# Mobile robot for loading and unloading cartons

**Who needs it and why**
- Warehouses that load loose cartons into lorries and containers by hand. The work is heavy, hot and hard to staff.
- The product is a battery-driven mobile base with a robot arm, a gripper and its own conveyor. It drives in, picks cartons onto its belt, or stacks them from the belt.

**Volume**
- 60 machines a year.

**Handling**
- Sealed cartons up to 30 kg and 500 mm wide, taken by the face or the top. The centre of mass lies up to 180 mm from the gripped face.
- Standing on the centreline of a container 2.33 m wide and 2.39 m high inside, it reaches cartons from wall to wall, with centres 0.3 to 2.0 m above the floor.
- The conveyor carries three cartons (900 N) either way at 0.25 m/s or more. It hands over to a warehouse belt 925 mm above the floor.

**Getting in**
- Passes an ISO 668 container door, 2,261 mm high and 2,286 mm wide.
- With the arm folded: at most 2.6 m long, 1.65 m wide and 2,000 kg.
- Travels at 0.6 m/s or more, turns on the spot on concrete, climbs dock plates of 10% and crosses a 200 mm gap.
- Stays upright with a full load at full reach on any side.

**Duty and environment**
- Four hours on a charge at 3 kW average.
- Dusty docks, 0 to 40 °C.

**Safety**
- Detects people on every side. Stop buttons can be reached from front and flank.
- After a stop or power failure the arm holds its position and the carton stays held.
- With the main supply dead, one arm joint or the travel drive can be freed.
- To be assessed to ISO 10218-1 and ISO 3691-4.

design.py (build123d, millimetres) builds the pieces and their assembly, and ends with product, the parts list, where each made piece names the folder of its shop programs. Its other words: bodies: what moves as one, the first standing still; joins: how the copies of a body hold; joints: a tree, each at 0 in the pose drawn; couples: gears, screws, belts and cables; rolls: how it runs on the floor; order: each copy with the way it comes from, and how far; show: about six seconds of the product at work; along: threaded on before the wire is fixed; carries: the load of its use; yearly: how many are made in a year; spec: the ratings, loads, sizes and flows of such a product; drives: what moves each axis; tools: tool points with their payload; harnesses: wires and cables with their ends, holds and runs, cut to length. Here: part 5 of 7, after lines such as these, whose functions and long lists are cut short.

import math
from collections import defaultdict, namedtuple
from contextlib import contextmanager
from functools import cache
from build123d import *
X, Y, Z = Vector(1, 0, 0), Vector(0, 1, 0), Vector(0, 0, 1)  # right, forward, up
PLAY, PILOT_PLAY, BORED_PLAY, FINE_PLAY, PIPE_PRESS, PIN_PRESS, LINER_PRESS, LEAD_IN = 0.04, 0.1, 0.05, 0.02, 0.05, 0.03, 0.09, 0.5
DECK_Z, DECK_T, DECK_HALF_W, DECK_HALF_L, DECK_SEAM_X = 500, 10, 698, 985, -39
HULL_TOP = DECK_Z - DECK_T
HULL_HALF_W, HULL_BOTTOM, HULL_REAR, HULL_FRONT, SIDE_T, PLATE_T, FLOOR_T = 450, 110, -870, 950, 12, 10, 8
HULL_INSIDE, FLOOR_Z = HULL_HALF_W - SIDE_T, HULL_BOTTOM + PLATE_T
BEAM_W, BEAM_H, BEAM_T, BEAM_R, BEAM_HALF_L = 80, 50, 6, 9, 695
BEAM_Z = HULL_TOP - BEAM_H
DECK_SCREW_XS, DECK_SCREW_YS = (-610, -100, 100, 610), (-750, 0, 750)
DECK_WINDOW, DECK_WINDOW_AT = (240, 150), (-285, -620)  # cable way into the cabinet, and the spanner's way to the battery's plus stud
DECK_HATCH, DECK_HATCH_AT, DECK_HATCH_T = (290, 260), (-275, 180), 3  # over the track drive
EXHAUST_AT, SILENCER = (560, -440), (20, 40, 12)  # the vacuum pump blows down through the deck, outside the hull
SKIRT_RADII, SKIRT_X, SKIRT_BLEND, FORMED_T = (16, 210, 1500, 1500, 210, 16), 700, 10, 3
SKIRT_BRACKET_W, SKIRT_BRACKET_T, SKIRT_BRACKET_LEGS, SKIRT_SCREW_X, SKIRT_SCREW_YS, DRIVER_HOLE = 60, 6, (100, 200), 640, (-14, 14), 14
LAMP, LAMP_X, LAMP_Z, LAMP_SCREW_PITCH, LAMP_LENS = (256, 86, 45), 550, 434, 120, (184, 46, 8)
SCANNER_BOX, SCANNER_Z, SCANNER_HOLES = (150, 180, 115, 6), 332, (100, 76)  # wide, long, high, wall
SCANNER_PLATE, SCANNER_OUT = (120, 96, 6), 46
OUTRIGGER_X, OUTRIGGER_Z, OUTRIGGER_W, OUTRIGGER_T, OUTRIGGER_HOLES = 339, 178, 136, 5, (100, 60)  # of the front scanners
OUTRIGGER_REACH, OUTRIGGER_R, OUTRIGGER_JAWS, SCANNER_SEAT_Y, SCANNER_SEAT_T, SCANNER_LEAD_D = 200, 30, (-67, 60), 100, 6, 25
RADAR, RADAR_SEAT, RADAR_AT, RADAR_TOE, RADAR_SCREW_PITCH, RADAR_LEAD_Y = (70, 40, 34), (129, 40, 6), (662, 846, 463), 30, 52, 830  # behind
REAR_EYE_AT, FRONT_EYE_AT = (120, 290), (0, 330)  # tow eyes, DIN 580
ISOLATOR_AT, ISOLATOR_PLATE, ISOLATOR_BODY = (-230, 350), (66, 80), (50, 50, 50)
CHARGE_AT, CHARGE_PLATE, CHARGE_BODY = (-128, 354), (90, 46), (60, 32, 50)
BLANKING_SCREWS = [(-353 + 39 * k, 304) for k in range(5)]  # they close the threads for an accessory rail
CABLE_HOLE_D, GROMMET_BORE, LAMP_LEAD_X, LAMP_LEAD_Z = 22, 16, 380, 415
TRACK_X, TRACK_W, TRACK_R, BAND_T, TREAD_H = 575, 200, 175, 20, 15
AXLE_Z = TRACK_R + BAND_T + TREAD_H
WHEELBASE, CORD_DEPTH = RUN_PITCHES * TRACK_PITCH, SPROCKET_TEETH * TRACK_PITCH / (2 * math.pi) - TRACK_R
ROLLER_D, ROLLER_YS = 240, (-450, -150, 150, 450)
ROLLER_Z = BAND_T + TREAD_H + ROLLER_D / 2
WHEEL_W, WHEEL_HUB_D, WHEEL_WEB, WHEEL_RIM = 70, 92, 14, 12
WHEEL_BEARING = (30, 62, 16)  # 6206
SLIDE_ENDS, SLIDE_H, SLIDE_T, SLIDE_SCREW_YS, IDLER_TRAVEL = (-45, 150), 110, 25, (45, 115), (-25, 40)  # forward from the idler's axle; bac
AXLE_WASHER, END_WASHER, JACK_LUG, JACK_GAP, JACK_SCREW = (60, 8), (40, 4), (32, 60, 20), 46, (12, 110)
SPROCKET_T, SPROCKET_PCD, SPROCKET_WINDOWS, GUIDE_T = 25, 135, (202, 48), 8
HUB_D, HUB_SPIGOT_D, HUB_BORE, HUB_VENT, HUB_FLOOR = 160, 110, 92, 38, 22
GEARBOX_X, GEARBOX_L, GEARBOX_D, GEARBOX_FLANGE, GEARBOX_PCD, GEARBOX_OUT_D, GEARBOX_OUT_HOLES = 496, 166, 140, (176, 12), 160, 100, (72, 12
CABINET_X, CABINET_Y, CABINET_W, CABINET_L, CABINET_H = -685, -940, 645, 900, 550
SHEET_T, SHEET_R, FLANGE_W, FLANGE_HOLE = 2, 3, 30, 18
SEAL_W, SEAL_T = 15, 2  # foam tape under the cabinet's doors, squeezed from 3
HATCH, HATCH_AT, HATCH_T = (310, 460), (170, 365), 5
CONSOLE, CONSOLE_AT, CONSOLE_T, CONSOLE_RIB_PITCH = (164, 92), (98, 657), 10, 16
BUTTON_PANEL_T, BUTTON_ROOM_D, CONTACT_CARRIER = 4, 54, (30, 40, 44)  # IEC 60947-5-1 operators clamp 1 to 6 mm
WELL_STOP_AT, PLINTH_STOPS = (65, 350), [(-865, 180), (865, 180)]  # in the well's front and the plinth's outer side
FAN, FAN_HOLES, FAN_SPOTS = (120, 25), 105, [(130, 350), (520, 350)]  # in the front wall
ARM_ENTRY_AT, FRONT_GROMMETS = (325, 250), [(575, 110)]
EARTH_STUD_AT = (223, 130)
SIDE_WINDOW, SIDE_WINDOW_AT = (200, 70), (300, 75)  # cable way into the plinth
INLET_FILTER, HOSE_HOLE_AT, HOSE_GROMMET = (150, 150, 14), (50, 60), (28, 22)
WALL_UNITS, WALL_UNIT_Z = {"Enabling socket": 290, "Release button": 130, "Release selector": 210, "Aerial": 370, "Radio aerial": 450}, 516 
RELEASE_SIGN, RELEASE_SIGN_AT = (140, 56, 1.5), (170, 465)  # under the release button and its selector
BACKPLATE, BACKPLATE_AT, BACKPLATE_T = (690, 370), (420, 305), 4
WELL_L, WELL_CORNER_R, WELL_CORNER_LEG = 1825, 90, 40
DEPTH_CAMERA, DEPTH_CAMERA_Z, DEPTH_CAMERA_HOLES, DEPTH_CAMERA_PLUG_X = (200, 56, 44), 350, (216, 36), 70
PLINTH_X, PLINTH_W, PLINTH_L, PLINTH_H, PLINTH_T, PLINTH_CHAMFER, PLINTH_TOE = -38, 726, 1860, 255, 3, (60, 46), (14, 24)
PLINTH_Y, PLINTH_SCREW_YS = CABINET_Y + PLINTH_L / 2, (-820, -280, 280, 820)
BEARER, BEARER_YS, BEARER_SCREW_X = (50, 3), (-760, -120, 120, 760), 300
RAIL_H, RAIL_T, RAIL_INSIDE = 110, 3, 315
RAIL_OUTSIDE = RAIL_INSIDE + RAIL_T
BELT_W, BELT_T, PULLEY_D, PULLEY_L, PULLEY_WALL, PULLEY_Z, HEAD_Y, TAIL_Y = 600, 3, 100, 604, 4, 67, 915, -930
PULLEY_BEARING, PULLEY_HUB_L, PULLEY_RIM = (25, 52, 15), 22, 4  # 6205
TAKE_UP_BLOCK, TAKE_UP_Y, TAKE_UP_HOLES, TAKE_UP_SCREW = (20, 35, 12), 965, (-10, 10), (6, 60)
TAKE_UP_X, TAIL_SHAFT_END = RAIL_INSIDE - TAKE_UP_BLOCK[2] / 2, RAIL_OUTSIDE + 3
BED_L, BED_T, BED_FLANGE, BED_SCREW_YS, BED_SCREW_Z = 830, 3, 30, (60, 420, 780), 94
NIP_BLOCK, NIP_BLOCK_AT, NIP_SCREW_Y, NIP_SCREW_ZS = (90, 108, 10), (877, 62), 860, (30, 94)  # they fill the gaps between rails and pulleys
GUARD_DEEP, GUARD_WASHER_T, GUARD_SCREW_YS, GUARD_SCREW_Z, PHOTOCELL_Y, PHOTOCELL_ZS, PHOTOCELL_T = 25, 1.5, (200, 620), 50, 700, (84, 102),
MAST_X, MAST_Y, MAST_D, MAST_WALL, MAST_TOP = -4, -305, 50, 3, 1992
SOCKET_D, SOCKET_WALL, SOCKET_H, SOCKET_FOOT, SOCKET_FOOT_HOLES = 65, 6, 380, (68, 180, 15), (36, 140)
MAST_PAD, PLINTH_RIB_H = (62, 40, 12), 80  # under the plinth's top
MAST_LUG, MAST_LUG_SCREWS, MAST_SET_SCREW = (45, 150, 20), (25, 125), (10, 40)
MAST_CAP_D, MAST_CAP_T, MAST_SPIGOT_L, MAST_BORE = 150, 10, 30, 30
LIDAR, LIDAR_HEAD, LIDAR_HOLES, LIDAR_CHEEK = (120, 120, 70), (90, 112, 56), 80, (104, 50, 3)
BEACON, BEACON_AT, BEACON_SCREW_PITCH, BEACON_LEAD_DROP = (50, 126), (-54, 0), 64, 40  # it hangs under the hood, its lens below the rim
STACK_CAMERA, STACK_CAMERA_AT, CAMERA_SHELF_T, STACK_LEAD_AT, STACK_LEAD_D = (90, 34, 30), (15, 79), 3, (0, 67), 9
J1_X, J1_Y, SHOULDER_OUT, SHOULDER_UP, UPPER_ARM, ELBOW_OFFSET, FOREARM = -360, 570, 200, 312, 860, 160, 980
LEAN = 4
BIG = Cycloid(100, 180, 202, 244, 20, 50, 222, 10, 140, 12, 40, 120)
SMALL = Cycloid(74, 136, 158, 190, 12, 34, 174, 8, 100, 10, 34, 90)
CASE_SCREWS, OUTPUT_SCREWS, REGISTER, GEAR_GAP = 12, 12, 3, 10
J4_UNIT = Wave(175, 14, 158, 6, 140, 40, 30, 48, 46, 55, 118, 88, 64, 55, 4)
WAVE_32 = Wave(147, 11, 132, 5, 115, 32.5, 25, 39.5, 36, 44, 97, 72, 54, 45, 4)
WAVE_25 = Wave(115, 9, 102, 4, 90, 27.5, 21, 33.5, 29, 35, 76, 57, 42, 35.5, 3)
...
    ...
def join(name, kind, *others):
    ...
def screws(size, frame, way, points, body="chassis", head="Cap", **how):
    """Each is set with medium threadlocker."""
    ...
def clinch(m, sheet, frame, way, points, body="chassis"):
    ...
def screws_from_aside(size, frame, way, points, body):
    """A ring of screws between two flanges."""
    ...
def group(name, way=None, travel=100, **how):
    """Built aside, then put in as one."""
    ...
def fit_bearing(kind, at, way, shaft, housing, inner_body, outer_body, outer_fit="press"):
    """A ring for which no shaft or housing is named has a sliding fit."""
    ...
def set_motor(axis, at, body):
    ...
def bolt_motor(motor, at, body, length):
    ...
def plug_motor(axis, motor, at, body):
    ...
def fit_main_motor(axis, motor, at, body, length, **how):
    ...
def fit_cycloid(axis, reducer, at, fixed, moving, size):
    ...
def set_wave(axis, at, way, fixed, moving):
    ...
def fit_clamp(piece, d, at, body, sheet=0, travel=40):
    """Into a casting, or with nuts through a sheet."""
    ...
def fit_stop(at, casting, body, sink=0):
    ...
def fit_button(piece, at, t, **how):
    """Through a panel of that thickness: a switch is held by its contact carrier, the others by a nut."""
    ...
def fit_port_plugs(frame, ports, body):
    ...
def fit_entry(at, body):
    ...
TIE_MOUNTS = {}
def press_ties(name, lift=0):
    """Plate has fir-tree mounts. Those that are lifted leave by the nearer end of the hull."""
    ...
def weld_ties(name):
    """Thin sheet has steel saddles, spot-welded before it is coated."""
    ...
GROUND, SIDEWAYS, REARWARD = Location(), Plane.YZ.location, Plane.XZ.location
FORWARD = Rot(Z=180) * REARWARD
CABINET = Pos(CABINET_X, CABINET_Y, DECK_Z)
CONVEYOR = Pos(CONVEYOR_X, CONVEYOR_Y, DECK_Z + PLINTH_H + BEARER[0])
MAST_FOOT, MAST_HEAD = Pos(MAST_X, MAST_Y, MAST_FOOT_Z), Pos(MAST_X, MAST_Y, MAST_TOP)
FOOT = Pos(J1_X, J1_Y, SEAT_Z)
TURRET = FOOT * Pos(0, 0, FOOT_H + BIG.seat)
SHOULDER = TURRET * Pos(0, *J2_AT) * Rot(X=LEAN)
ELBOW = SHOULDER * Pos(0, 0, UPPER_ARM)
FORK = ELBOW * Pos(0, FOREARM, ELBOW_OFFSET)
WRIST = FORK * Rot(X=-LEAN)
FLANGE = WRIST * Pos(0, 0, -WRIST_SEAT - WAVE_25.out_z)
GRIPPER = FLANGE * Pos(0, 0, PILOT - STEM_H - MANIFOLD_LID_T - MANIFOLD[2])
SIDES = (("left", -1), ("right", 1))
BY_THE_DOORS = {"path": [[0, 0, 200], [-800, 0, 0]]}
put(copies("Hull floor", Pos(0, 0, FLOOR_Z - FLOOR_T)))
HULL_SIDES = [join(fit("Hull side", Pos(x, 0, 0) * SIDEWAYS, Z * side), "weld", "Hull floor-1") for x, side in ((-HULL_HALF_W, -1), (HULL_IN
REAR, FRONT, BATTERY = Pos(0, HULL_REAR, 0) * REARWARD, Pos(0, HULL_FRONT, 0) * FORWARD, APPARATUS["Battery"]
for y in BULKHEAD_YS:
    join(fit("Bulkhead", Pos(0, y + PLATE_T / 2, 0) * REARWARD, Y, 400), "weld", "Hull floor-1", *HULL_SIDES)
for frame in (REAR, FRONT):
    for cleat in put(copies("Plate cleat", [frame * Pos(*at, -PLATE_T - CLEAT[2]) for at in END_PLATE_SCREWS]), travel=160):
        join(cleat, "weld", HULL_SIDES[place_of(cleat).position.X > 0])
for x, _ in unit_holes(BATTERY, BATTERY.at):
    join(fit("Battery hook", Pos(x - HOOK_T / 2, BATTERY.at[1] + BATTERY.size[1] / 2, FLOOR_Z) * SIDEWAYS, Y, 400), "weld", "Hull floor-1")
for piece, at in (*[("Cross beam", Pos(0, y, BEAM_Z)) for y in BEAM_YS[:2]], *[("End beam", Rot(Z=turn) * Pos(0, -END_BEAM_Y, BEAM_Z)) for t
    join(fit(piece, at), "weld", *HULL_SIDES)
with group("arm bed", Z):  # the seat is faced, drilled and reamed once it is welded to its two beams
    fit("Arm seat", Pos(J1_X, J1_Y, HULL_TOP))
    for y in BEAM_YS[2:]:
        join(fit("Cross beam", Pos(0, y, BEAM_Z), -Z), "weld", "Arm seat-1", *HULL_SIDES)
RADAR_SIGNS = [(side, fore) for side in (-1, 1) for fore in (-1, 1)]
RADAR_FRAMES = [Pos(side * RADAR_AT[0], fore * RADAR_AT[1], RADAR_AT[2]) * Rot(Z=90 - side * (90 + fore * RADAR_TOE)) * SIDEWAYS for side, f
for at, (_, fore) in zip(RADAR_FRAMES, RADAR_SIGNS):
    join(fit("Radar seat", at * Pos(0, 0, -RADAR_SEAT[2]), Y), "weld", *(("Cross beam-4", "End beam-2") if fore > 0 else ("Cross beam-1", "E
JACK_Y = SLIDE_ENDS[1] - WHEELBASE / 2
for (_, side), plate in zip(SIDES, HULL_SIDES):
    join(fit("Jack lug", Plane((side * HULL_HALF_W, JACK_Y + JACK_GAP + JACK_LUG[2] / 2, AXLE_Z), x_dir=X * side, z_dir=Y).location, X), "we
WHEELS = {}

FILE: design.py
for k, (hand, side) in enumerate(SIDES, 1):
    at, sprocket, rotor = facing(X * side, (side * GEARBOX_X, WHEELBASE / 2, AXLE_Z)), f"{hand} sprocket", f"{hand} track rotor"
    with group(f"{hand} track drive", path=[[-side * 150, 0, 0], [0, 0, 70], [0, -270, 0], *[[300, 0, 0]] * (side < 0), [0, 0, 400]]):  # through the bulkhead's window
        put(copies("Gearbox case", at) + copies("Gearbox output", at, sprocket) + copies("Gearbox sun", at, rotor))
        motor = at * Pos(0, 0, -GEARBOX_L) * Rot(Z=90 - 90 * side)
        put(copies("Track motor", motor) + copies("Track rotor", at * Pos(0, 0, -GEARBOX_L), rotor), -Z)
        bolt_motor(TRACK_MOTOR, motor, "chassis", 25)
    screws("M8x25", at, Z, on_z(SIDE_T - GEARBOX_SEAT, ring(GEARBOX_PCD, 8, 22.5)))
    with group(sprocket, X * side):
        fit("Sprocket hub", at, body=sprocket)
        for face in (at * facing(Z * way, (0, 0, z)) for z, way in zip(HUB_FACES, (-1, 1))):
            fit("Guide disc", face, body=sprocket)
            fit("Sprocket plate", face * Pos(0, 0, GUIDE_T), body=sprocket)
            screws("M10x50", face, Z, on_z(GUIDE_T + SPROCKET_T, ring(SPROCKET_PCD, 6)), sprocket)
    screws("M10x40", at, Z, on_z(HUB_FLOOR, ring(*GEARBOX_OUT_HOLES)), sprocket)
    for body, piece, y, z in ((f"{hand} idler", "Idler", -WHEELBASE / 2, AXLE_Z), *[(f"{hand} roller {n}", "Road roller", y, ROLLER_Z) for n, y in enumerate(ROLLER_YS, 1)]):
        at = facing(X * side, (side * HULL_HALF_W, y, z))
        with group(body, X * side):
            slides = [fit("Idler slide", at)] if piece == "Idler" else []
            axle = join(fit("Idler axle" if slides else "Stub axle", at), "weld", *slides)
            with group(f"{body} wheel", X * side):  # its bearings are pressed in by their outer rings, and it then slides on
                wheel = fit(piece, at * Pos(0, 0, AXLE_L - WHEEL_W / 2), body=body)
                fit_bearing("Wheel bearing", at * Pos(0, 0, AXLE_L - WHEEL_W), -Z, None, wheel, "chassis", body)
                fit("Wheel spacer", at * Pos(0, 0, AXLE_L - WHEEL_W + WHEEL_BEARING[2]))
                fit_bearing("Wheel bearing", at * Pos(0, 0, AXLE_L - WHEEL_BEARING[2]), Z, None, wheel, "chassis", body)
            fit("End washer", at * Pos(0, 0, AXLE_L))
            screws("M10x20", at, Z, on_z(AXLE_L + END_WASHER[1]))
        spots = [(along, 0) for along in (SLIDE_SCREW_YS if slides else [0])]
        way_in = [[-side * 150, 0, 0], [0, -300, 0]] if slides else [[-side * 400, 0, 0], *[[0, 100, 0]] * (y == ROLLER_YS[-1]), [0, 0, 500]]
        fit("Axle washer", [at * facing(-Z, spot) for spot in on_z(-SIDE_T, spots)], path=way_in)
        screws("M20x40", at, -Z, on_z(-SIDE_T - AXLE_WASHER[1], spots))
        WHEELS[body] = wheel
    fit("Track", Pos(side * TRACK_X, 0, AXLE_Z), in_place="wound")  # an endless band, levered on with the idler slid forward
    jack = facing(Y, (side * (HULL_HALF_W + JACK_LUG[0] / 2), JACK_Y, AXLE_Z))
    fit("Nut M12", jack * Pos(0, 0, JACK_GAP + JACK_LUG[2]), path=[[0, 20, 0], [0, 0, -200]])
    fit("Jack screw", jack * Pos(0, 0, JACK_SCREW[1]), travel=JACK_SCREW[1] + 1)


# ---- Equipment of the hull
def fit_units(panel, frame, sizes, **how):
    for name, unit, at in units_on(panel):
        fit(name, frame * Pos(*at), *((-Y, 1000) if unit is BATTERY else (Z, 400)), **how)
        screws(sizes[unit.screw], frame, Z, on_z(unit.base, unit_holes(unit, at)), **(how and BY_THE_DOORS))


fit_units("floor", Pos(0, 0, FLOOR_Z), {6: "M6x12", 10: "M10x16"})
for name, lift in (("floor", 0), ("nose", 30), ("left side", 80), ("right side", 80)):
    press_ties(name, lift)
for at, (side, fore) in zip(RADAR_FRAMES, RADAR_SIGNS):
    fit("Side grommet", facing(X * side, (side * HULL_HALF_W, fore * RADAR_LEAD_Y, RADAR_AT[2])), travel=20)
    fit("Radar", at, Y)
    screws("M4x40", at, Z, on_z(RADAR[2], ring(RADAR_SCREW_PITCH, 2)))
for piece, frame, eye_at, way_out in (("Rear plate", REAR, REAR_EYE_AT, [[0, -20, 0], [0, 0, -105], [0, -200, 0]]), ("Front plate", FRONT, FRONT_EYE_AT, [[0, 100, 0]])):
    with group(piece.lower(), path=way_out):  # its leads have the slack for this way, and are then undone
        fit(piece, frame * Pos(0, 0, -PLATE_T))
        fit("Tow eye", frame * Pos(*eye_at) * Rot(Z=90))
        fit("Nut M16", frame * facing(-Z, (*eye_at, -PLATE_T)))
fit("Hull grommet", [FRONT * Pos(side * OUTRIGGER_X, OUTRIGGER_Z) for _, side in SIDES], travel=20)
for frame in (REAR, FRONT):
    screws("M10x25", frame, Z, on_z(0, END_PLATE_SCREWS), head="Button")
for piece, at, face in (("Isolator", ISOLATOR_AT, ISOLATOR_PLATE), ("Charging socket", CHARGE_AT, CHARGE_PLATE)):
    fit(piece, REAR * Pos(*at))
    screws("M4x12", REAR, Z, on_z(4, panel_holes(face, at)), head="Button")
screws("M4x8", REAR, Z, on_z(0, BLANKING_SCREWS), head="Button")
fit("Scanner bracket", Pos(0, HULL_REAR - SCANNER_BOX[1] / 2, SCANNER_Z), -Y)
screws("M6x16", REAR, -Z, on_z(-PLATE_T, corners(*SCANNER_HOLES, (0, SCANNER_Z))))
fit("Bracket grommet", REAR * Pos(0, SCANNER_Z, SCANNER_BOX[3]), path=[[0, -100, 0], [0, 0, -150]])
CORNERS = []
for hand, side in SIDES:
    at = Pos(side * OUTRIGGER_X, HULL_FRONT, OUTRIGGER_Z)
    CORNERS.append(at * Pos(0, SCANNER_SEAT_Y) * FORWARD)
    with group(f"{hand} outrigger", Y):
        outrigger = fit("Scanner outrigger", at)
        scanner_seat = join(fit("Scanner seat", CORNERS[-1] * Pos(0, 0, -SCANNER_SEAT_T), travel=120), "weld", outrigger)
        join(fit("Scanner skid", at * Pos(0, 0, OUTRIGGER_JAWS[0]), -Z), "weld", outrigger, scanner_seat)
    for way in (-1, 1):
        screws("M8x16", at, Y, on_y(OUTRIGGER_T, [spot for spot in corners(*OUTRIGGER_HOLES) if spot[0] * way > 0]), path=[[0, 20, 0], [way * 40, 0, 0], [0, 300, 0]])
for at in (REAR * Pos(0, SCANNER_Z, SCANNER_BOX[1]), *CORNERS):
    put(copies("Safety scanner", at) + copies("Scanner window", at))
    screws("M6x12", at, Z, on_z(SCANNER_PLATE[2], corners(*SCANNER_HOLES)))
fit("Lamp", [Pos(side * LAMP_X, -DECK_HALF_L, LAMP_Z) * REARWARD for _, side in SIDES])
screws("M6x16", GROUND, Y, on_y(BEAM_T - DECK_HALF_L, LAMP_SCREWS))
fit("Hull grommet", [REAR * Pos(side * LAMP_LEAD_X, LAMP_LEAD_Z) for _, side in SIDES], travel=20)
for hand, side in SIDES:
    turn = Rot(Z=90 - 90 * side)
    with group(f"{hand} skirt", X * side, 120):
        skirt = fit("Skirt", turn * Pos(SKIRT_X, 0, 0) * SIDEWAYS)
        for y in DECK_SCREW_YS:
            join(fit("Skirt bracket", turn * Pos(SKIRT_INSIDE, y, BEAM_Z + BEAM_T), -X), "glue", skirt)  # polyurethane adhesive
fit("Left deck", Pos(0, 0, HULL_TOP))
fit("Right deck", Pos(0, 0, HULL_TOP))
screws("M6x16", GROUND, Z, on_z(DECK_Z, DECK_SCREWS), head="Button")
screws("M6x12", GROUND, Z, on_z(BEAM_Z + BEAM_T + SKIRT_BRACKET_T, SKIRT_SCREWS), path=[[0, 0, 100]])
fit("Deck hatch", Pos(0, 0, DECK_Z))
screws("M6x12", GROUND, Z, on_z(DECK_Z + DECK_HATCH_T, DECK_HATCH_SCREWS), head="Button")
press_ties("left deck")
press_ties("right deck")
for at in FEED_CLAMPS:
    fit_clamp("Feed clamp", FEED_D, Pos(*at, DECK_Z), "chassis")
fit("Deck edge trim", Pos(*DECK_WINDOW_AT, DECK_Z), in_place="wound")  # a cut strip, pushed on round the edge
fit_units("plinth", Pos(0, 0, DECK_Z), {6: "M6x12"})
fit("Exhaust silencer", Pos(*EXHAUST_AT, DECK_Z), travel=50)

# ---- Cabinet, well and plinth, each welded
LEFT_WALL, RIGHT_WALL = CABINET * SIDEWAYS, CABINET * Pos(CABINET_W, 0, 0) * SIDEWAYS
FRONT_WALL, ROOF = CABINET * Pos(0, CABINET_L - SHEET_T, 0) * REARWARD, CABINET * Pos(0, 0, CABINET_H)
PANEL = RIGHT_WALL * Pos(*BACKPLATE_AT, -SHEET_T - BOARD_SPACER - BACKPLATE_T) * Rot(Y=180)
with group("cabinet", Z):
    fit("Cabinet shell", CABINET)
    for way, spots in ((Y, on_y(SHEET_T, REAR_DOOR_SCREWS) + on_y(CABINET_L, FAN_SCREWS)), (-Y, on_y(CABINET_L - SHEET_T, FILTER_SCREWS + entry_holes(ARM_ENTRY_AT))),
                       (-Z, on_z(CABINET_H - SHEET_T, HATCH_SCREWS + CONSOLE_SCREWS))):
        clinch(4, "Cabinet shell-1", CABINET, way, spots)
    join(fit("Earth stud", FRONT_WALL * Pos(*EARTH_STUD_AT), path=[[0, -100, 0], [0, 0, -200]]), "weld", "Cabinet shell-1")
    with group("cabinet left side", -X):
        clinch(4, join(fit("Cabinet left side", LEFT_WALL), "weld", "Cabinet shell-1"), LEFT_WALL, Z, on_z(SHEET_T, SIDE_DOOR_SCREWS))
    join(fit("Cabinet right side", RIGHT_WALL), "weld", "Cabinet shell-1")
    for standoff in put(copies("Backplate standoff", [RIGHT_WALL * facing(-Z, at) for at in on_z(-SHEET_T, BACKPLATE_SCREWS)]), path=[[-100, 0, 0], [0, 0, -500]]):
        join(standoff, "weld", "Cabinet right side-1")
    weld_ties("wall")
    weld_ties("roof")
    fit("Cabinet grommet", [CABINET * facing(Y, at) for at in on_y(CABINET_L, FRONT_GROMMETS)], travel=20)
    fit("Hose grommet", RIGHT_WALL * Pos(*HOSE_HOLE_AT), travel=20)
    fit("Inlet filter", [CABINET * Pos(x, CABINET_L, z) * FORWARD for x, z in FAN_SPOTS])
    screws("M4x20", CABINET, Y, on_y(CABINET_L + INLET_FILTER[2], FILTER_SCREWS))
with group("well", Z, 600):
    DEPTH_FRAME = CABINET * Pos(CABINET_W / 2, WELL_L, DEPTH_CAMERA_Z) * FORWARD
    clinch(4, fit("Well front", CABINET), DEPTH_FRAME, -Z, on_z(-SHEET_T, corners(*DEPTH_CAMERA_HOLES)))
    with group("well left side", -X):
        clinch(4, fit("Well left side", LEFT_WALL), LEFT_WALL, Z, on_z(SHEET_T, WELL_DOOR_SCREWS))
    WELL_SIDES = ["Well left side-1", fit("Well right side", RIGHT_WALL)]
    join("Well front-1", "weld", *WELL_SIDES)
    join(fit("Well lid", ROOF * Pos(CABINET_W / 2, 0, -2 * SHEET_T), -Z), "weld", *WELL_SIDES)
    for x, way in ((0, -Z), (CABINET_W - SHEET_T, Z)):
        join(fit("Nose cheek", CABINET * Pos(x, WELL_L, 0) * SIDEWAYS, way), "weld", "Well front-1")
    for x, wall in zip((SHEET_T, CABINET_W - FLANGE_W), WELL_SIDES):
        join(fit("Well corner", CABINET * Pos(x, 0, 0) * SIDEWAYS, Y), "weld", wall)
    weld_ties("well")
screws("M8x12", GROUND, Z, on_z(DECK_Z + SHEET_T, BODY_SCREWS), head="Button", **BY_THE_DOORS)

fit("Wall edge trim", RIGHT_WALL * Pos(*SIDE_WINDOW_AT), in_place="wound")  # a cut strip, pushed on round the edge
PLINTH = Pos(PLINTH_X, PLINTH_Y, DECK_Z)
with group("plinth", path=[[5, 0, 0], [0, 0, 600]]):
    clinch(6, fit("Plinth shell", PLINTH), CONVEYOR, -Z, on_z(-BEARER[0] - PLINTH_T, BEARER_SCREWS))
    CEILING = Pos(0, MAST_Y, DECK_Z + PLINTH_H - PLINTH_T)
    for way in (-1, 1):
        y = way * SOCKET_FOOT_HOLES[1] / 2
        rib = join(fit("Plinth rib", CEILING * Pos(PLINTH_X, y + way * MAST_PAD[1] / 2 + PLINTH_T * (way > 0), 0) * REARWARD, -Y, 300), "weld", "Plinth shell-1", "Plinth side-1", "Plinth outer side-1")
        join(fit("Mast pad", CEILING * Pos(MAST_X, y, -MAST_PAD[2]), -Z, 300), "weld", "Plinth shell-1", "Plinth side-1", rib)
    for piece, x, turn, way in (("Plinth side", 0, 0, -1), ("Plinth outer side", PLINTH_W - PLINTH_T, 180, 1)):
        wall = join(fit(piece, PLINTH * Pos(x, 0, 0) * SIDEWAYS, Z * way), "weld", "Plinth shell-1")
        join(fit("Plinth angle", PLINTH * Pos(x + PLINTH_T * (way < 0), 0, 0) * Rot(Z=turn), -Z), "weld", wall)
    clinch(4, wall, place_of(wall), -Z, on_z(0, PLINTH_DOOR_SCREWS))
screws("M8x12", GROUND, Z, on_z(DECK_Z + PLINTH_T, PLINTH_SCREWS), head="Button", path=[[0, 0, 600]])

# ---- Electrics of the cabinet
fit("Fan", [FRONT_WALL * Pos(*at) for at in FAN_SPOTS], path=[[0, -200, 0], [-700, 0, 0]])
screws("M4x30", FRONT_WALL, Z, on_z(FAN[1], FAN_SCREWS))
fit_entry(CABINET * Pos(ARM_ENTRY_AT[0], CABINET_L, ARM_ENTRY_AT[1]) * FORWARD, "chassis")
with group("backplate", -X, 700):
    fit("Backplate", PANEL * Pos(0, 0, -BACKPLATE_T))
    fit_units("backplate", PANEL, {4: "M4x8"})
    STUD_FACE = PANEL * Pos(0, 0, APPARATUS["Contactor"].size[2] + SOCKET_RISE)
    fit("Bus bar", [STUD_FACE * Pos(*first) for first, _ in BUS_STUDS])
    fit("Link bar", STUD_FACE)
    fit("Nut M8", [STUD_FACE * Pos(*at, BUS_BAR[1]) for at in sum(BUS_STUDS, LINK_STUDS)], travel=30)
    BOARD_FRAME = PANEL * Pos(*BOARD_AT, BOARD_SPACER)
    fit("Board spacer", [BOARD_FRAME * Pos(*at, -BOARD_SPACER) for at in BOARD_HOLES])
    fit("Interface board", BOARD_FRAME)
    screws("M3x16", BOARD_FRAME, Z, on_z(BOARD_T, BOARD_HOLES))
screws("M5x12", RIGHT_WALL, -Z, on_z(-SHEET_T - BOARD_SPACER - BACKPLATE_T, BACKPLATE_SCREWS))
fit_units("deck", Pos(0, 0, DECK_Z), {6: "M6x12"}, path=[[0, 0, 45], [-700, 0, 0]])
with group("console", Z):
    fit("Console", ROOF)
    for piece, at in zip(("Stop button", "Reset button"), CONSOLE_BUTTONS):
        fit_button(piece, ROOF * Pos(*at, CONSOLE_T), BUTTON_PANEL_T)
screws("M4x16", ROOF, Z, on_z(CONSOLE_T, CONSOLE_SCREWS), head="Button")
for piece, y in WALL_UNITS.items():
    fit_button(piece, RIGHT_WALL * Pos(y, WALL_UNIT_Z), SHEET_T, path=[[-450, 0, 0], [0, HATCH_AT[1] - y, 0], [0, 0, 200]])
join(fit("Release sign", RIGHT_WALL * Pos(*RELEASE_SIGN_AT)), "glue", "Cabinet right side-1")
fit_button("Stop button", CABINET * facing(Y, *on_y(WELL_L, [WELL_STOP_AT])), SHEET_T)
for at in on_x(PLINTH_W, PLINTH_STOPS):
    fit_button("Stop button", PLINTH * facing(X, at), PLINTH_T, path=[[-50, 0, 0], [0, -at[1] / 2, 0], [200, 0, 0]])

# ---- Mast
SOCKET = MAST_FOOT * Pos(0, (MAST_D - SOCKET_D) / 2 + SOCKET_WALL, 0)  # the set screws press the mast against its front wall
with group("mast socket", Z):
    fit("Mast foot", MAST_FOOT * Pos(0, 0, -SOCKET_FOOT[2]))
    join(fit("Mast socket", SOCKET), "weld", "Mast foot-1")
    join(fit("Mast lug", SOCKET * Pos(0, -SOCKET_D / 2, SOCKET_H), -Y), "weld", "Mast socket-1")
screws("M8x30", MAST_FOOT, Z, on_z(0, corners(*SOCKET_FOOT_HOLES)))
with group("mast", Z, 400):
    fit("Mast", MAST_FOOT)
    fit("Mast cap", MAST_HEAD)
    for side in (-1, 1):
        screws("M5x10", MAST_HEAD, Y * side, [(0, side * MAST_D / 2, -MAST_SPIGOT_L / 2)], head="Button")
    fit("Hood", MAST_HEAD * Pos(0, 0, MAST_CAP_T) * Rot(Y=180), -Z)
    SHELF = MAST_HEAD * Pos(0, 0, MAST_CAP_T + SHEET_T + CAMERA_SHELF_T)
    fit("Camera shelf", SHELF * Pos(0, 0, -CAMERA_SHELF_T))
    fit("Mast lidar", SHELF)
    screws("M5x25", MAST_HEAD, -Z, on_z(0, corners(LIDAR_HOLES, LIDAR_HOLES)))
    fit("Stack camera", SHELF * Pos(*STACK_CAMERA_AT))
    screws("M4x8", SHELF, Z, on_z(3, stack_camera_holes(STACK_CAMERA_AT)), head="Button")
    fit("Belt camera", MAST_HEAD, -Z)
    fit("Beacon", MAST_HEAD * facing(-Z, (*BEACON_AT, 0)), travel=150)
    screws("M4x12", MAST_HEAD, -Z, on_z(-3, CAMERA_SCREWS + BEACON_SCREWS), head="Button")
fit("Mast set screw", [MAST_FOOT * facing(-Y, (0, -MAST_D / 2 - MAST_SET_SCREW[1], SOCKET_H - z)) for z in MAST_LUG_SCREWS], travel=60)
fit("Depth camera", DEPTH_FRAME)
screws("M4x8", DEPTH_FRAME, Z, on_z(3, corners(*DEPTH_CAMERA_HOLES)), head="Button")

# ---- Conveyor
HEAD_PULLEY, TAIL_PULLEY = (CONVEYOR * facing(X, (0, y, PULLEY_Z)) for y in (HEAD_Y, TAIL_Y))
GUARD = CONVEYOR * Pos(RAIL_OUTSIDE, 0, 0) * SIDEWAYS
fit("Plinth grommet", [CONVEYOR * Pos(*at, -BEARER[0]) for at in PLINTH_LEADS], travel=20)
for k, y in enumerate(BEARER_YS, 1):
    with group(f"bearer {k}", Z):
        bearer = fit("Bearer", CONVEYOR * Pos(0, y, 0))
        for _, side in SIDES:
            fit("Bearer sleeve", CONVEYOR * Pos(side * BEARER_SCREW_X, y, BEARER[1] - BEARER[0]), X * side, 40)
            join(fit("Bearer plug", CONVEYOR * facing(X * side, (side * RAIL_OUTSIDE, y, -BEARER[0] / 2)), travel=20), "press", bearer)
with group("conveyor", path=[[0, 0, 20], [700, 0, 0]]):
    fit("Slider bed", [CONVEYOR * Rot(Z=turn) for turn in (0, 180)])
    for turn in (0, 180):
        rails = CONVEYOR * Rot(Z=turn) * Pos(-RAIL_OUTSIDE, 0, 0) * SIDEWAYS
        for piece, way in (("Rail", 1), ("Mirrored rail", -1)):
            with group(f"{'right' if turn else 'left'} {piece.lower()}", heading(rails, -Z)):
                fit(piece, rails)
                at_head = heading(rails, X * way)[1] > 0
                fit("Drum bracket" if at_head else "Nip block", rails * Pos(0, 0, RAIL_T + NIP_BLOCK[2] * (way < 0)) * Rot(Y=90 - 90 * way), Z * way)
                screws("M5x12", rails, -Z, [(way * y, z, 0) for y, z in NIP_SCREWS], head="Button")
        if turn:
            for rail, end in (("Rail-2", 1), ("Mirrored rail-2", -1)):
                clinch(5, rail, rails, Z, [(end * y, GUARD_SCREW_Z, RAIL_T) for y in GUARD_SCREW_YS])
        spots = [(end * y, BED_SCREW_Z) for end in (-1, 1) for y in BED_SCREW_YS]
        screws("M5x12", rails, -Z, on_z(0, spots), head="Button")
        fit("Nut M5", [rails * Pos(*at, RAIL_T + BED_T) for at in spots], path=[heading(rails, Z * 60), [0, 0, -150]])
        block = rails * Pos(TAKE_UP_Y * (1 if turn else -1), PULLEY_Z, 0)
        fit("Take-up block", block * Pos(0, 0, RAIL_T), Y)
        screws("M5x12", block, -Z, [(0, v, 0) for v in TAKE_UP_HOLES], head="Button")
        if not turn:
            put(copies("Drum motor shaft", HEAD_PULLEY) + copies("Drum motor shell", HEAD_PULLEY, "drum"))
            with group("tail pulley", X):
                fit("Pulley tube", TAIL_PULLEY * Pos(0, 0, PULLEY_RIM - PULLEY_L / 2), body="tail pulley")
                ends = [TAIL_PULLEY * facing(Z * end, (0, 0, -end * PULLEY_L / 2)) for end in (1, -1)]
                hubs = [join(fit("Pulley hub", at, -Z, body="tail pulley"), "weld", "Pulley tube-1") for at in ends]
                fit("Tail shaft", TAIL_PULLEY, travel=650)
                for at, hub in zip(ends, hubs):
                    fit_bearing("Pulley bearing", at, -Z, None, hub, "chassis", "tail pulley")
                    fit("Circlip", at * facing(-Z), travel=40)
    heads = on_y(-TAKE_UP_Y - TAKE_UP_BLOCK[0] / 2, ring(2 * TAKE_UP_X, 2, 0, (0, PULLEY_Z)))
    fit("Take-up screw", [CONVEYOR * facing(-Y, at) for at in heads], travel=TAKE_UP_SCREW[1] + 1)  # they tension and track the belt from behind
    fit("Shaft washer", HEAD_PULLEY * facing(-Z, (0, 0, -RAIL_OUTSIDE)))
    screws("M8x12", HEAD_PULLEY, -Z, on_z(-RAIL_OUTSIDE - 1.5), head="Button")
    for y in GUARD_LEAD_YS[:2]:
        fit("Photocell", GUARD * Pos(y, 0, 0))
        screws("M3x16", GUARD, Z, [(y, z, PHOTOCELL_T) for z in PHOTOCELL_ZS])
screws("M6x60", CONVEYOR, Z, on_z(RAIL_T, BEARER_SCREWS), head="Button", path=[[0, 0, 200]])
fit("Conveyor belt", CONVEYOR * Pos(0, 0, PULLEY_Z), in_place="threaded")  # spliced on the frame
fit("Guard standoff", [GUARD * Pos(*at) for at in GUARD_SCREWS], travel=20)
fit("Belt guard", GUARD)
fit("Guard washer", [GUARD * Pos(*at, GUARD_DEEP) for at in GUARD_SCREWS], travel=20)
screws("M5x12", GUARD, Z, on_z(GUARD_DEEP + 0.8 * GUARD_WASHER_T, GUARD_SCREWS), head="Button")

# ---- Foot and J1. Each gear room is filled with grease by one plug and drained by another; the flanges of its reducer and motor take sealant
for dowel in put(copies("Dowel", [FOOT * Pos(*at, -DOWEL[1] / 2) for at in FOOT_DOWELS])):
    join(dowel, "press", "Arm seat-1")
fit("Foot", FOOT, travel=560)
screws("M16x50", FOOT, Z, on_z(FOOT_BASE_T, FOOT_BOLTS))
fit("Stop post", FOOT * Pos(*POST_AT), travel=200)
screws("M8x25", FOOT * Pos(*POST_AT), X, [(POST_D / 2 - POST_FLAT[0] + 25, 0, -POST_SOCKET / 2)])
join(fit("Foot cap", FOOT * Pos(0, 0, FOOT_H - BIG.seat - FOOT_SUMP - FOOT_CAP[1])), "press", "Foot-1")
fit_port_plugs(FOOT, [FOOT_PORT], "chassis")
fit_cycloid("J1", BIG, TURRET, "chassis", "turret", "M10x50")
APRON = TURRET * Pos(0, 0, -REGISTER)
with group("turret", Z, 150):
    fit("Turret", TURRET, body="turret")
    join(fit("Stop dog", APRON * facing(-Z, (0, -BUFFER_R, 0)), body="turret"), "press", "Turret-1")
    with group("apron", -Z):
        clinch(4, fit("Apron", APRON * Pos(0, 0, -APRON_T) * Rot(Y=180), body="turret"), APRON, -Z, on_z(-APRON_T, entry_holes((0, -ENTRY_R)) + CABLE_HOOD_SCREWS), "turret")
        for rib in put(copies("Apron rib", [APRON * Rot(Z=angle) * Pos(APRON_RIB_R, 0) for angle in APRON_RIB_ANGLES], "turret")):
            join(rib, "weld", "Apron-1")
    screws("M5x12", APRON, -Z, on_z(-APRON_T, ring(APRON_PCD, 6)), "turret", "Button")
    fit_port_plugs(TURRET, [J1_PORT], "turret")
    fit_entry(APRON * Pos(0, -ENTRY_R, 0), "turret")
    for (x, y, turn), piece, d in zip(APRON_CLAMPS, ("Trunk clamp", "Arm clamp"), (SHOULDER_TRUNK_D, ARM_TRUNK_D)):
        fit_clamp(piece, d, APRON * Pos(x, y) * Rot(Z=turn), "turret", APRON_T)
screws("M12x45", TURRET, Z, on_z(TURRET_FLOOR, output_holes(BIG)), "turret", path=[[0, 0, 150], [0, -60, 40], [0, -400, 200]])
fit("J1 motor ring", TURRET * Pos(0, 0, TURRET_FLOOR), body="turret", path=[[0, 0, 150], [0, -60, 40], [0, -200, 100]])
fit_main_motor("J1", J1_MOTOR, TURRET * facing(-Z, (0, 0, J1_MOTOR_Z)), "turret", 40, path=[[0, 0, 150], [0, -25, 0], [0, 0, 500]])

# ---- J2 and the upper arm
fit_cycloid("J2", BIG, TURRET * facing(X, (ARM_FACE_X, *J2_AT)), "turret", "upper arm", "M10x50")
PLACES["J2 reducer output"][0] *= Rot(Z=LEAN)
for at in on_x(SHOULDER_SEAT, SHOULDER_BUFFERS):
    fit_stop(TURRET * facing(X, at), "Turret-1", "turret")
fit("Grease plug", [TURRET * facing(-X, at) for at in on_x(SHOULDER_LEFT, GREASE_PORTS)], travel=20, body="turret")
fit_main_motor("J2", J2_MOTOR, TURRET * facing(X, (SHOULDER_LEFT, *J2_AT)) * Rot(Z=180), "turret", 25)
fit("Upper arm", SHOULDER * Pos(ARM_FACE_X, 0, 0), X, body="upper arm")
ARM = place_of("Upper arm-1")
fit("Shoulder pressure ring", ARM * facing(X, (SHOULDER_HUB.floor, 0, 0)), body="upper arm")
screws("M12x50", ARM, X, on_x(SHOULDER_HUB.floor + PRESSURE_RING_T, output_holes(BIG)), "upper arm")  # to 130 N m, on a dry bare face
fit_stop(ARM * facing(-X, (-REGISTER, *ELBOW_BUFFER_AT)), "Upper arm-1", "upper arm", ELBOW_PIN_SINK)
for z in ARM_CLAMP_ZS:
    fit_clamp("Arm clamp", ARM_TRUNK_D, ARM * facing(X, (ARM_PAD_X, 0, z)) * Rot(Z=90), "upper arm")

# ---- J3 and the elbow
with group("elbow", -X):
    fit("Elbow", ELBOW, body="elbow")
    fit_port_plugs(ELBOW, J3_PORTS + J4_PORTS, "elbow")
    for at in J3_BUFFERS:
        fit("J3 buffer", ELBOW * at, body="elbow")
        screws("M6x25", ELBOW * at, Z, on_z(J3_BUFFER_FLOOR), "elbow", path=[heading(ELBOW * at, Z * 100)])
    for dowel in put(copies("J4 dowel", [ELBOW * facing(-Y, at) for at in on_y(BARREL_REAR + J4_DOWEL[1] / 2, ring(J4_DOWEL_PITCH, 2, 90, PINION_AT))], "elbow"), travel=20):
        join(dowel, "press", "Elbow-1")
    fit_cycloid("J3", SMALL, ELBOW * facing(X, (ARM_FACE_X, 0, 0)), "elbow", "upper arm", "M8x40")
fit("Elbow pressure ring", ARM * facing(X, (ELBOW_HUB.floor, 0, UPPER_ARM)), body="upper arm")
screws("M10x45", ARM, X, on_x(ELBOW_HUB.floor + PRESSURE_RING_T, output_holes(SMALL, (0, UPPER_ARM))), "upper arm")  # to 75 N m, on a dry bare face
for piece, hub in (("Shoulder cover", SHOULDER_HUB), ("Elbow cover", ELBOW_HUB)):
    fit(piece, ARM * facing(X, (hub.high - HUB_COVER_T, 0, hub.z)), body="upper arm")
    screws("M4x10", ARM, X, on_x(hub.high, hub_cover_screws(hub)), "upper arm", "Button")
fit_main_motor("J3", J3_MOTOR, ELBOW * facing(X, (ELBOW_MOTOR_X, 0, 0)) * Rot(Z=90), "elbow", 25)
fit_clamp("Arm clamp", ARM_TRUNK_D, ELBOW * ELBOW_CLAMP, "elbow")

# ---- J4 and the forearm
J4 = ELBOW * facing(Y, (0, BARREL_FRONT, ELBOW_OFFSET))
with group("J4 reducer", heading(J4)):
    set_wave("J4", J4, Z, "elbow", "forearm")
    fit("J4 gear", J4 * Pos(0, 0, -J4_UNIT.in_z), -Z, body="J4 input")
    screws("M4x20", J4, -Z, on_z(PILOT - GEAR_W - J4_UNIT.in_z, ring(J4_UNIT.in_pcd, 6)), "J4 input")
screws("M6x25", J4, Z, on_z(J4_UNIT.flange_t, ring(J4_UNIT.pcd, WAVE_SCREWS)), "elbow")
join(fit("Cable tube", J4 * facing(-Z, (0, 0, BARREL_REAR + CABLE_TUBE_HEAD[1] - BARREL_FRONT)), Z, 130, "elbow"), "press", "Elbow-1")
fit("J4 collar", J4, body="elbow")
screws("M4x40", J4, Z, on_z(COLLAR_L, ring(COLLAR_PCD, 4, 45)), "elbow")
J4_DRIVE = ELBOW * facing(Y, (-GEAR_CENTRES, BARREL_REAR - MOTOR_PLATE_T, ELBOW_OFFSET))
HALF_TOOTH = Rot(Z=180 / GEAR_TEETH)
with group("J4 drive", heading(J4, -Z), 60):
    set_motor("J4", J4_DRIVE * Rot(Z=-90), "elbow")
    PLACES["J4 rotor"][0] = J4_DRIVE * HALF_TOOTH
    fit("J4 motor plate", J4_DRIVE, body="elbow")
    bolt_motor(J4_MOTOR, J4_DRIVE, "elbow", 20)
    PINION = J4_DRIVE * Pos(0, 0, GEAR_FACE_Y + PILOT - BARREL_REAR + MOTOR_PLATE_T) * HALF_TOOTH
    fit("J4 pinion", PINION, body="J4 rotor")
    fit("Set screw", PINION * facing(Y, (0, (J4_MOTOR.shaft_d - PLAY) / 2 + 6, -GEAR_W - PINION_HUB[1] / 2)), travel=30, body="J4 rotor")
screws("M6x25", J4_DRIVE, -Z, on_z(0, corners(*J4_PLATE_HOLES)), "elbow")
plug_motor("J4", J4_MOTOR, place_of("J4 motor-1"), "elbow")
SPARE = ELBOW * Pos(0, BARREL_FRONT + SHEET_T, 0) * REARWARD
fit("Spare socket plate", SPARE, -Z, body="elbow")
screws("M4x10", SPARE, -Z, on_z(0, SPARE_SCREWS), "elbow", "Button")
for cap in put(copies("Blanking cap", [SPARE * Pos(*at, SHEET_T) for at in SPARE_HOLES], "elbow"), travel=12):
    join(cap, "press", "Spare socket plate-1")
TUBE = J4 * Pos(0, 0, J4_UNIT.out_z)
with group("forearm", heading(J4), 140):
    fit("Forearm", TUBE, body="forearm")
    join(fit("J4 seal", TUBE, -Z, 30, "forearm"), "press", "Forearm-1")
screws_from_aside("M6x20", TUBE, Z, on_z(FOREARM_FLANGE_T, ring(J4_UNIT.out_pcd, WAVE_SCREWS)), "forearm")
BUSH = FORK * Pos(0, FORK_NECK, 0) * REARWARD
with group("bush", heading(J4)):
    join(fit("Forearm bush", BUSH, body="forearm"), "press", "Forearm-1")
    put(copies("Union body", BUSH, "forearm") + copies("Union spindle", BUSH * Pos(0, 0, UNION_BODY[1]), "elbow"))
    join("Union body-1", "press", "Forearm bush-1")
with group("fork", heading(J4)):
    fit("Wrist fork", FORK, body="forearm")
    fit_clamp("Wrist clamp", WRIST_TRUNK_D, FORK * Plane(CLAMP_PAD_AT, x_dir=Y, z_dir=-Z).location, "forearm", travel=120)
screws_from_aside("M6x25", TUBE, -Z, on_z(FOREARM_L - FOREARM_FLANGE_T, ring(NECK_PCD, 8, 22.5)), "forearm")

# ---- J5
J5 = FORK * facing(-X, (WRIST_OUT_X + WAVE_32.out_z, 0, 0))

RIGHTWARD, LEFTWARD, DOWNWARD = (WRIST * facing(way) for way in (X, -X, -Z))
with group("wrist body", heading(WRIST, Y), 160):
    fit("Wrist body", WRIST, body="wrist")
    join(fit("Air pipe dowel", WRIST * facing(X, (WRIST_OUT_X - AIR_DOWEL[1], 0, -AIR_DOWEL_R)), travel=20, body="wrist"), "press", "Wrist body-1")
    fit_port_plugs(WRIST, WRIST_PORTS, "wrist")
set_wave("J5", J5, -Z, "forearm", "wrist")
PLACES["J5 reducer output"][0] *= Rot(Z=LEAN)
screws("M5x20", J5, -Z, on_z(0, ring(WAVE_32.pcd, WAVE_SCREWS)), "forearm")
screws("M5x20", WRIST, -X, on_x(WRIST_OUT_X - WRIST_WALL, ring(WAVE_32.out_pcd, WAVE_SCREWS)), "wrist")
J5_PULLEY = J5 * facing(-Z, (0, 0, -WAVE_32.in_z))
fit("J5 reducer pulley", J5_PULLEY, body="J5 input")
screws("M4x16", J5_PULLEY, Z, on_z(TIMING_PULLEY_W - 3, ring(WAVE_32.in_pcd, 6)), "J5 input")
with group("air pipe", -X, 260):
    join(fit("Air pipe", RIGHTWARD, body="wrist"), "press", "Wrist body-1")
    join(fit("Stem seal", DOWNWARD * Pos(0, 0, STEM_SEAL_Z), body="wrist"), "press", "Air pipe-1")
    fit("Pipe plug", LEFTWARD * Pos(0, 0, -AIR_PIPE_ENDS[0]), body="wrist")
SWIVEL = FORK * facing(X, (AIR_PIPE_ENDS[1], 0, 0))
put(copies("Swivel spindle", SWIVEL, "wrist") + copies("Swivel elbow", SWIVEL, "forearm"))

# ---- J6
with group("trunnion", -X):
    fit("Trunnion", LEFTWARD, body="wrist")
    with group("cross shaft", X):  # the retainer locates the outer bearing; the inner one floats in the trunnion
        fit("Cross shaft", LEFTWARD, body="cross shaft")
        fit_bearing("Cross bearing", LEFTWARD * Pos(0, 0, CROSS_BEARING_ZS[0]), Z, "Cross shaft-1", None, "cross shaft", "wrist")
        fit("Cross spacer", LEFTWARD * Pos(0, 0, CROSS_BEARING_ZS[0] + CROSS_BEARING[2]), body="cross shaft")
    fit_bearing("Cross bearing", LEFTWARD * Pos(0, 0, CROSS_BEARING_ZS[1]), Z, "Cross shaft-1", None, "cross shaft", "wrist")
    fit("Mitre gear", LEFTWARD, -Z, body="cross shaft")
    screws("M3x16", LEFTWARD, -Z, on_z(MITRE_FRONT, ring(WAVE_25.in_pcd, 6)), "cross shaft")
screws("M4x12", LEFTWARD, Z, on_z(5 - TRUNNION_SEAT, ring(TRUNNION_PCD, 6)), "wrist")
fit_bearing("Support bearing", LEFTWARD * Pos(0, 0, JOURNAL_END - SUPPORT_BEARING[2]), Z, "Trunnion-1", "Wrist fork-1", "wrist", "forearm", "glue")  # the retaining compound sets with the ring on the reducer's axis
fit("Bearing retainer", LEFTWARD * Pos(0, 0, JOURNAL_END), body="wrist")
screws("M4x8", LEFTWARD, Z, on_z(JOURNAL_END + RETAINER_T, RETAINER_SCREWS), "wrist", "Button")
J6 = DOWNWARD * Pos(0, 0, WRIST_SEAT)
with group("J6 reducer", -Z):
    set_wave("J6", J6, Z, "wrist", "flange")
    fit("Mitre gear", DOWNWARD, -Z, body="J6 input")
    screws("M3x16", DOWNWARD, -Z, on_z(MITRE_FRONT, ring(WAVE_25.in_pcd, 6)), "J6 input")
screws("M4x16", J6, Z, on_z(WAVE_25.flange_t, ring(WAVE_25.pcd, WAVE_SCREWS)), "wrist")
J6_PULLEY = LEFTWARD * Pos(0, 0, J6_PULLEY_Z)
fit("Pulley spacer", LEFTWARD * Pos(0, 0, JOURNAL_END), body="cross shaft")
fit("Cross shaft pulley", J6_PULLEY, body="cross shaft")
fit("Set screw", J6_PULLEY * facing(Y, (0, CROSS_BEARING[0] / 2 + 5, TIMING_PULLEY_W / 2)), travel=30, body="cross shaft")
for axis, motor, way, x, spot, pulley_out, carrier, holes, under_head in (
        ("J5", J5_MOTOR, X, FORK_RIGHT, J5_MOTOR_AT, WRIST_OUT_X + WAVE_32.out_z + WAVE_32.in_z, "Wrist motor plate", J5_PLATE_HOLES, MOTOR_PLATE_T / 2),
        ("J6", J6_MOTOR, -X, J6_MOTOR_X, J6_MOTOR_AT, J6_PULLEY_Z, "J6 motor housing", J6_HOUSING_HOLES, J6_MOTOR_X - J6_SEAT_X + J6_HOUSING_FOOT)):
    at = FORK * Plane((x, *spot), x_dir=Y * way.X, z_dir=way).location
    with group(f"{axis} drive", way, 170):
        set_motor(axis, at, "forearm")
        PLACES[f"{axis} motor"][0] = at * Rot(Z=180)  # its leads leave below
        fit(carrier, at, body="forearm")
        bolt_motor(motor, at, "forearm", 20)
        pulley = at * Pos(0, 0, pulley_out - abs(x))
        fit(f"{axis} motor pulley", pulley, body=f"{axis} rotor")
        fit("Set screw", pulley * facing(Y, (0, (motor.shaft_d - PLAY) / 2 + 6, TIMING_PULLEY_W / 2)), travel=30, body=f"{axis} rotor")
    screws("M5x16", at, Z, on_z(under_head, corners(*holes)), "forearm")
    slope = Rot(X=math.degrees(math.atan(spot[1] / spot[0])))
    fit(f"{axis} belt", FORK * Pos(way * (pulley_out + TIMING_PULLEY_W / 2)) * slope, body="forearm", in_place="wound")  # slipped over the pulleys with the motor slid forward; its teeth are not drawn
for piece, way, x, spots in (("Left wrist cover", -1, LEFT_CHEEK[0], LEFT_COVER_SCREWS), ("Right wrist cover", 1, FORK_RIGHT, RIGHT_COVER_SPOTS)):
    fit(piece, FORK * facing(X, (x, 0, 0)), Z * way, body="forearm")
    screws("M4x10", FORK, X * way, on_x(x + COVER_LIP * way, spots), "forearm", "Button")
fit("Plug hatch", FORK * Pos(0, 0, PLUG_HATCH_Z - SHEET_T), -Z, body="forearm")
screws("M4x10", FORK, -Z, on_z(PLUG_HATCH_Z - SHEET_T, PLUG_HATCH_SCREWS), "forearm", "Button")
fit("Cable hood", APRON * Pos(*CABLE_HOOD_AT), body="turret")
screws("M4x10", APRON, Z, on_z(4, CABLE_HOOD_SCREWS), "turret", "Button")

# ---- Gripper
with group("stem", -Z, 120):
    fit("Tool stem", FLANGE, body="flange")
    join(fit("Drop pipe", DOWNWARD, -Z, body="flange"), "press", "Tool stem-1")
screws_from_aside("M4x16", FLANGE, -Z, on_z(PILOT - STEM_TOP[1], ring(WAVE_25.out_pcd, WAVE_SCREWS)), "flange")
fit("Port ring", FLANGE * Pos(0, 0, PILOT - STEM_H + PORT_RING_SEAT[1] / 2), -Z, body="flange")
with group("manifold", -Z):
    fit("Manifold", GRIPPER, body="flange")
    join(fit("Manifold lid", GRIPPER * Pos(0, 0, MANIFOLD[2]), body="flange"), "glue", "Manifold-1")  # flange sealant
screws("M6x20", GRIPPER, -Z, on_z(STEM_SCREW_SINK, STEM_SCREWS), "flange")
for k, bar in enumerate((GRIPPER * Pos(x, 0, 0) for x in BAR_XS), 1):
    with group(f"gripper bar {k}", -Z):
        fit("Gripper bar", bar, body="flange")
        fit("Port ring", bar * Pos(0, 0, PORT_RING_SEAT[1] / 2), body="flange")
        for end in (bar * Rot(Z=turn) * Pos(0, -BAR_L / 2, 0) * REARWARD for turn in (0, 180)):
            fit("Bar gasket", end, body="flange")
            fit("Bar end cap", end * Pos(0, 0, 0.8 * GASKET_T), body="flange")
            screws("M4x16", end, Z, on_z(0.8 * GASKET_T + END_CAP_T, CAP_SCREWS), "flange", "Button")
        fit("Suction cup", [bar * Pos(*at, -BAR_H) for at in CUP_SPOTS], -Z, 20, "flange")
screws("M5x20", GRIPPER, Z, on_z(MANIFOLD[2] + MANIFOLD_LID_T, MANIFOLD_SCREWS), "flange")

# ---- Doors
for door, wall, way, t, spots, sealed_to in (("Side door", LEFT_WALL, -1, FORMED_T, SIDE_DOOR_SCREWS, "Cabinet left side-1"), ("Well door", LEFT_WALL, -1, SHEET_T, WELL_DOOR_SCREWS, None),
                                             ("Rear door", CABINET * REARWARD, 1, SHEET_T, REAR_DOOR_SCREWS, "Cabinet shell-1")):
    if sealed_to:
        join(fit(f"{door} seal", wall * Pos(0, 0, SEAL_T * min(way, 0)), Z * way), "glue", sealed_to)
        wall = wall * Pos(0, 0, SEAL_T * way)
    fit(door, wall * (Rot(Y=180) if door == "Side door" else Pos(0, 0, t * min(way, 0))), Z if door == "Side door" else Z * way)
    fit(f"{door} trim", wall * Pos(0, 0, t if way > 0 else -t - SHEET_T), Z * way)
    screws("M4x12" if sealed_to else "M4x10", wall, Z * way, on_z(way * (t + SHEET_T), spots), head="Button")
fit("Plinth door", PLINTH * Pos(PLINTH_W, 0, 0) * SIDEWAYS)
screws("M4x8", place_of("Plinth door-1"), Z, on_z(SHEET_T, PLINTH_DOOR_SCREWS), head="Button")
join(fit("Radio handset", place_of("Plinth door-1") * Pos(0, PLINTH_DOOR_Z, SHEET_T)), "magnet", "Plinth door-1")  # parked; at work the operator carries it
join(fit("Top hatch seal", ROOF), "glue", "Cabinet shell-1")
fit("Top hatch", ROOF * Pos(0, 0, SEAL_T))
screws("M4x12", ROOF, Z, on_z(SEAL_T + HATCH_T, HATCH_SCREWS), head="Button")


# ======== Wiring ========
# 51.2 V, 250 A fuse: battery > isolator > fuse box, 226 A with every load at its rating. Permanent bus: control converter 13 A and vacuum pump 12 A, fused at 20 A each.
# Switched bus, behind two contactors in series: step-up converter 103 A, track drive 90 A and belt drive 8 A, fused at 125, 100 and 15 A.
# The feed's contactor closes first and charges the drives through the precharge resistor. A reset needs the mirror contacts of both closed.
# 560 V, 9 A: step-up converter > arm drive > braking resistor. Each of J1 to J6 has a screened power cable, and screened cables of its own for encoder and brake, in the "Arm" harness.
# The screens are bonded in the plugs. The arm unplugs at the drive, and the wrist behind the hatch under its fork.
# The 560 V bus floats; its insulation monitor and the resistor's thermal switch stop the drives. Converter, drive and cabinet each have a wire to the earth bar; motors and resistor have a core to the drive.
# The track drive feeds motor, brake and encoder of each track by its "track motor" harness; the belt drive feeds the drum motor and its Hall sensors.
# 24 V, 18.5 A of 25: control converter > interface board, which fuses computer, network switch, drive logic and brakes, sensors, lamps, fans and valve.
# The fans blow in through their filters and keep the cabinet above the pressure outside; the air leaves by the cable window, past the pump and through the plinth's door.
# Four stop buttons and three scanners through the board, the radio and four radars directly > safety controller > both contactors, and safe torque off of the arm and track drives; the brakes then close.
# The scanners watch front and rear; on each flank two radars look out through the plastic skirt, and their fields cross. The controller chooses the fields for travelling, docking and picking.
# They ring the machine beyond the arm's safely limited reach. A trip stays latched until the handset resets it from outside, with all fields clear; the console's button resets only for jogging.
# A tablet commands it by Wi-Fi; jogging needs an enabling switch, on the handset or in its socket. Beacon and sounder on the mast warn before it moves.
# Rescue and towing: standby battery > release button, while held > key selector > the drives' release sockets, which reach the brakes through diodes alone. It frees one arm axis, or both tracks.
#. Lidar and cameras take 48 V PoE from the network switch.
# Vacuum: cups > valve > reservoir > non-return valve > pump > exhaust under the deck. Without power the reservoir holds the carton.
CUT_LENGTHS = {  # free lengths, in the order of each harness's runs
    "Battery lead": [560],
    "Main feed": [755, 200],
    "Main return": [455, 205],
    "Charging lead": [315],
    "Arm feed": [300],
    "Track feed": [730, 352, 410],
    "Pump feed": [520, 310],
    "Belt feed": [130],
    "Control feed": [310],
    "Board feed": [220],
    "DC bus": [265],
    "Resistor lead": [335],
    "Earth of the drive": [230],
    "Earth of the cabinet": [130],
    "Earth of the converter": [120],
    "Left track motor": [325, 500, 460],
    "Right track motor": [330, 510, 520],
    "Drum motor": [430, 375, 435, 415, 415, 595],
    "Computer supply": [140],
    "Switch supply": [380],
    "Controller loom": [135],
    "Controller outputs": [215],
    "Radio": [170],
    "Contactor coils": [375, 495],
    "Console": [280, 265, 360],
    "Wall units": [315, 185, 345, 265],
    "Brake release": [290, 260, 475],
    "Fans": [275, 325, 305],
    "Control loom": [235, 260, 300, 295, 270, 360, 365, 295, 200, 220, 335, 490, 295, 205, 595, 340, 310, 245, 355, 550, 540, 610, 405, 280, 355, 365, 290, 350, 495, 230, 495, 230, 425, 395,
                     515, 520, 375, 355, 440, 380, 450, 270, 375, 355, 365, 655, 370, 355, 360],
    "Arm network": [480],
    "Computer network": [165],
    "Controller network": [475],
    "Belt CAN": [250],
    "Track CAN": [765, 292, 390],
    "Battery CAN": [455],
    "Well front": [240, 372, 735, 362, 595, 205, 205, 365, 235],
    "Aerial lead": [175],
    "Radio aerial lead": [300],
    "Mast": [320, 275, 230, 190, 590, 1435, 205, 395, 295, 380, 460, 238],
    "Exhaust hose": [152],
    "Pump hose": [465],
    "Valve hose": [470],
    "Wrist hose": [450],
    "J5 power lead": [155],
    "J5 encoder lead": [135],
    "J6 power lead": [215],
    "J6 encoder lead": [185],
    "Arm": [430, 375, 400, 350, 440, 400, 430, 355, 450, 430, 465, 450, 485, 475, 505, 485, 950, 1080, 345, 360, 815, 141, 695, 160, 245, 108, 110, 130, 125, 210, 210, 195, 190, 355, 330,
            120, 125, 486, 635, 125, 125, 125, 140],
}
HARNESSES = []
CORE_COLOURS = "brown white blue black grey pink violet orange".split()
HULL_FITTED, CABINET_FITTED = "Hull grommet-4", f"Contact carrier-{len(PLACES['Contact carrier'])}"


def end(copy, by, at, out, row=X, **more):
    """Where a cable meets this copy, in the copy's own frame."""
    frame = place_of(copy)
    return {"on": copy, "by": by, "at": point(frame, at), "out": heading(frame, out), "row": heading(frame, row), **more}


def socket(unit, name, out=Z, number=1, **more):
    plug, x, y = APPARATUS[unit].sockets[name]
    return end(f"{unit}-{number}", plug, (x, y, APPARATUS[unit].size[2] + SOCKET_RISE), out, X if out == Z else Z, keyed="labelled, and cut to reach its own socket", **more)


def port(unit, name, **more):
    side, y, z = APPARATUS[unit].ports[name]
    return end(f"{unit}-1", "fitting", (side * (APPARATUS[unit].size[0] / 2 + SOCKET_RISE), y, z), X * side, Y, **more)


def board(ref):
    return {"board": "Interface board-1", "ref": ref, "keyed": "labelled, and cut to reach its own socket"}


def grip(copy, at, along):
    return {"by": copy, "at": point(place_of(copy), at), "along": heading(place_of(copy), along)}


def ties(d, *names, **more):
    places = {name: place_of(TIE_MOUNTS[name]) for name in names}
    return {name: {"tie": TIE_MOUNTS[name], "at": point(at, (0, 0, TIE_MOUNT[2] + d / 2)), "along": heading(at, X), **more} for name, at in places.items()}


def wires(nets, a, b, size, amps, first=1, last=1):
    return [[net, f"{a}.{first + k}", f"{b}.{last + k}", f"{size} {'green-yellow' if net == 'PE' else CORE_COLOURS[k % 8]}", 0 if net == "PE" else amps] for k, net in enumerate(nets)]


def cable(kind, d, nets, a, b, amps, first=1):
    amps = amps if isinstance(amps, list) else [amps] * len(nets)
    return {"kind": kind, "d": d, "from": a, "to": b, "cores": [[net, str(first + k), str(k + 1), *(("green-yellow", 0) if net == "PE" else (CORE_COLOURS[k], amps[k]))] for k, net in enumerate(nets)]}


def nets_of(ref, first=1, count=None):
    return BOARD_SOCKETS[ref][3].split()[first - 1:][:count]


def board_cable(ref, first, count, to, mm2, d, amps):
    return cable(f"{count}x{mm2} cable", d, nets_of(ref, first, count), ref, to, amps, first)


def led(frame, *spots):
    return [point(frame, at) for at in spots]


def covered(cover, *via):
    return {"via": list(via), "cover": cover}
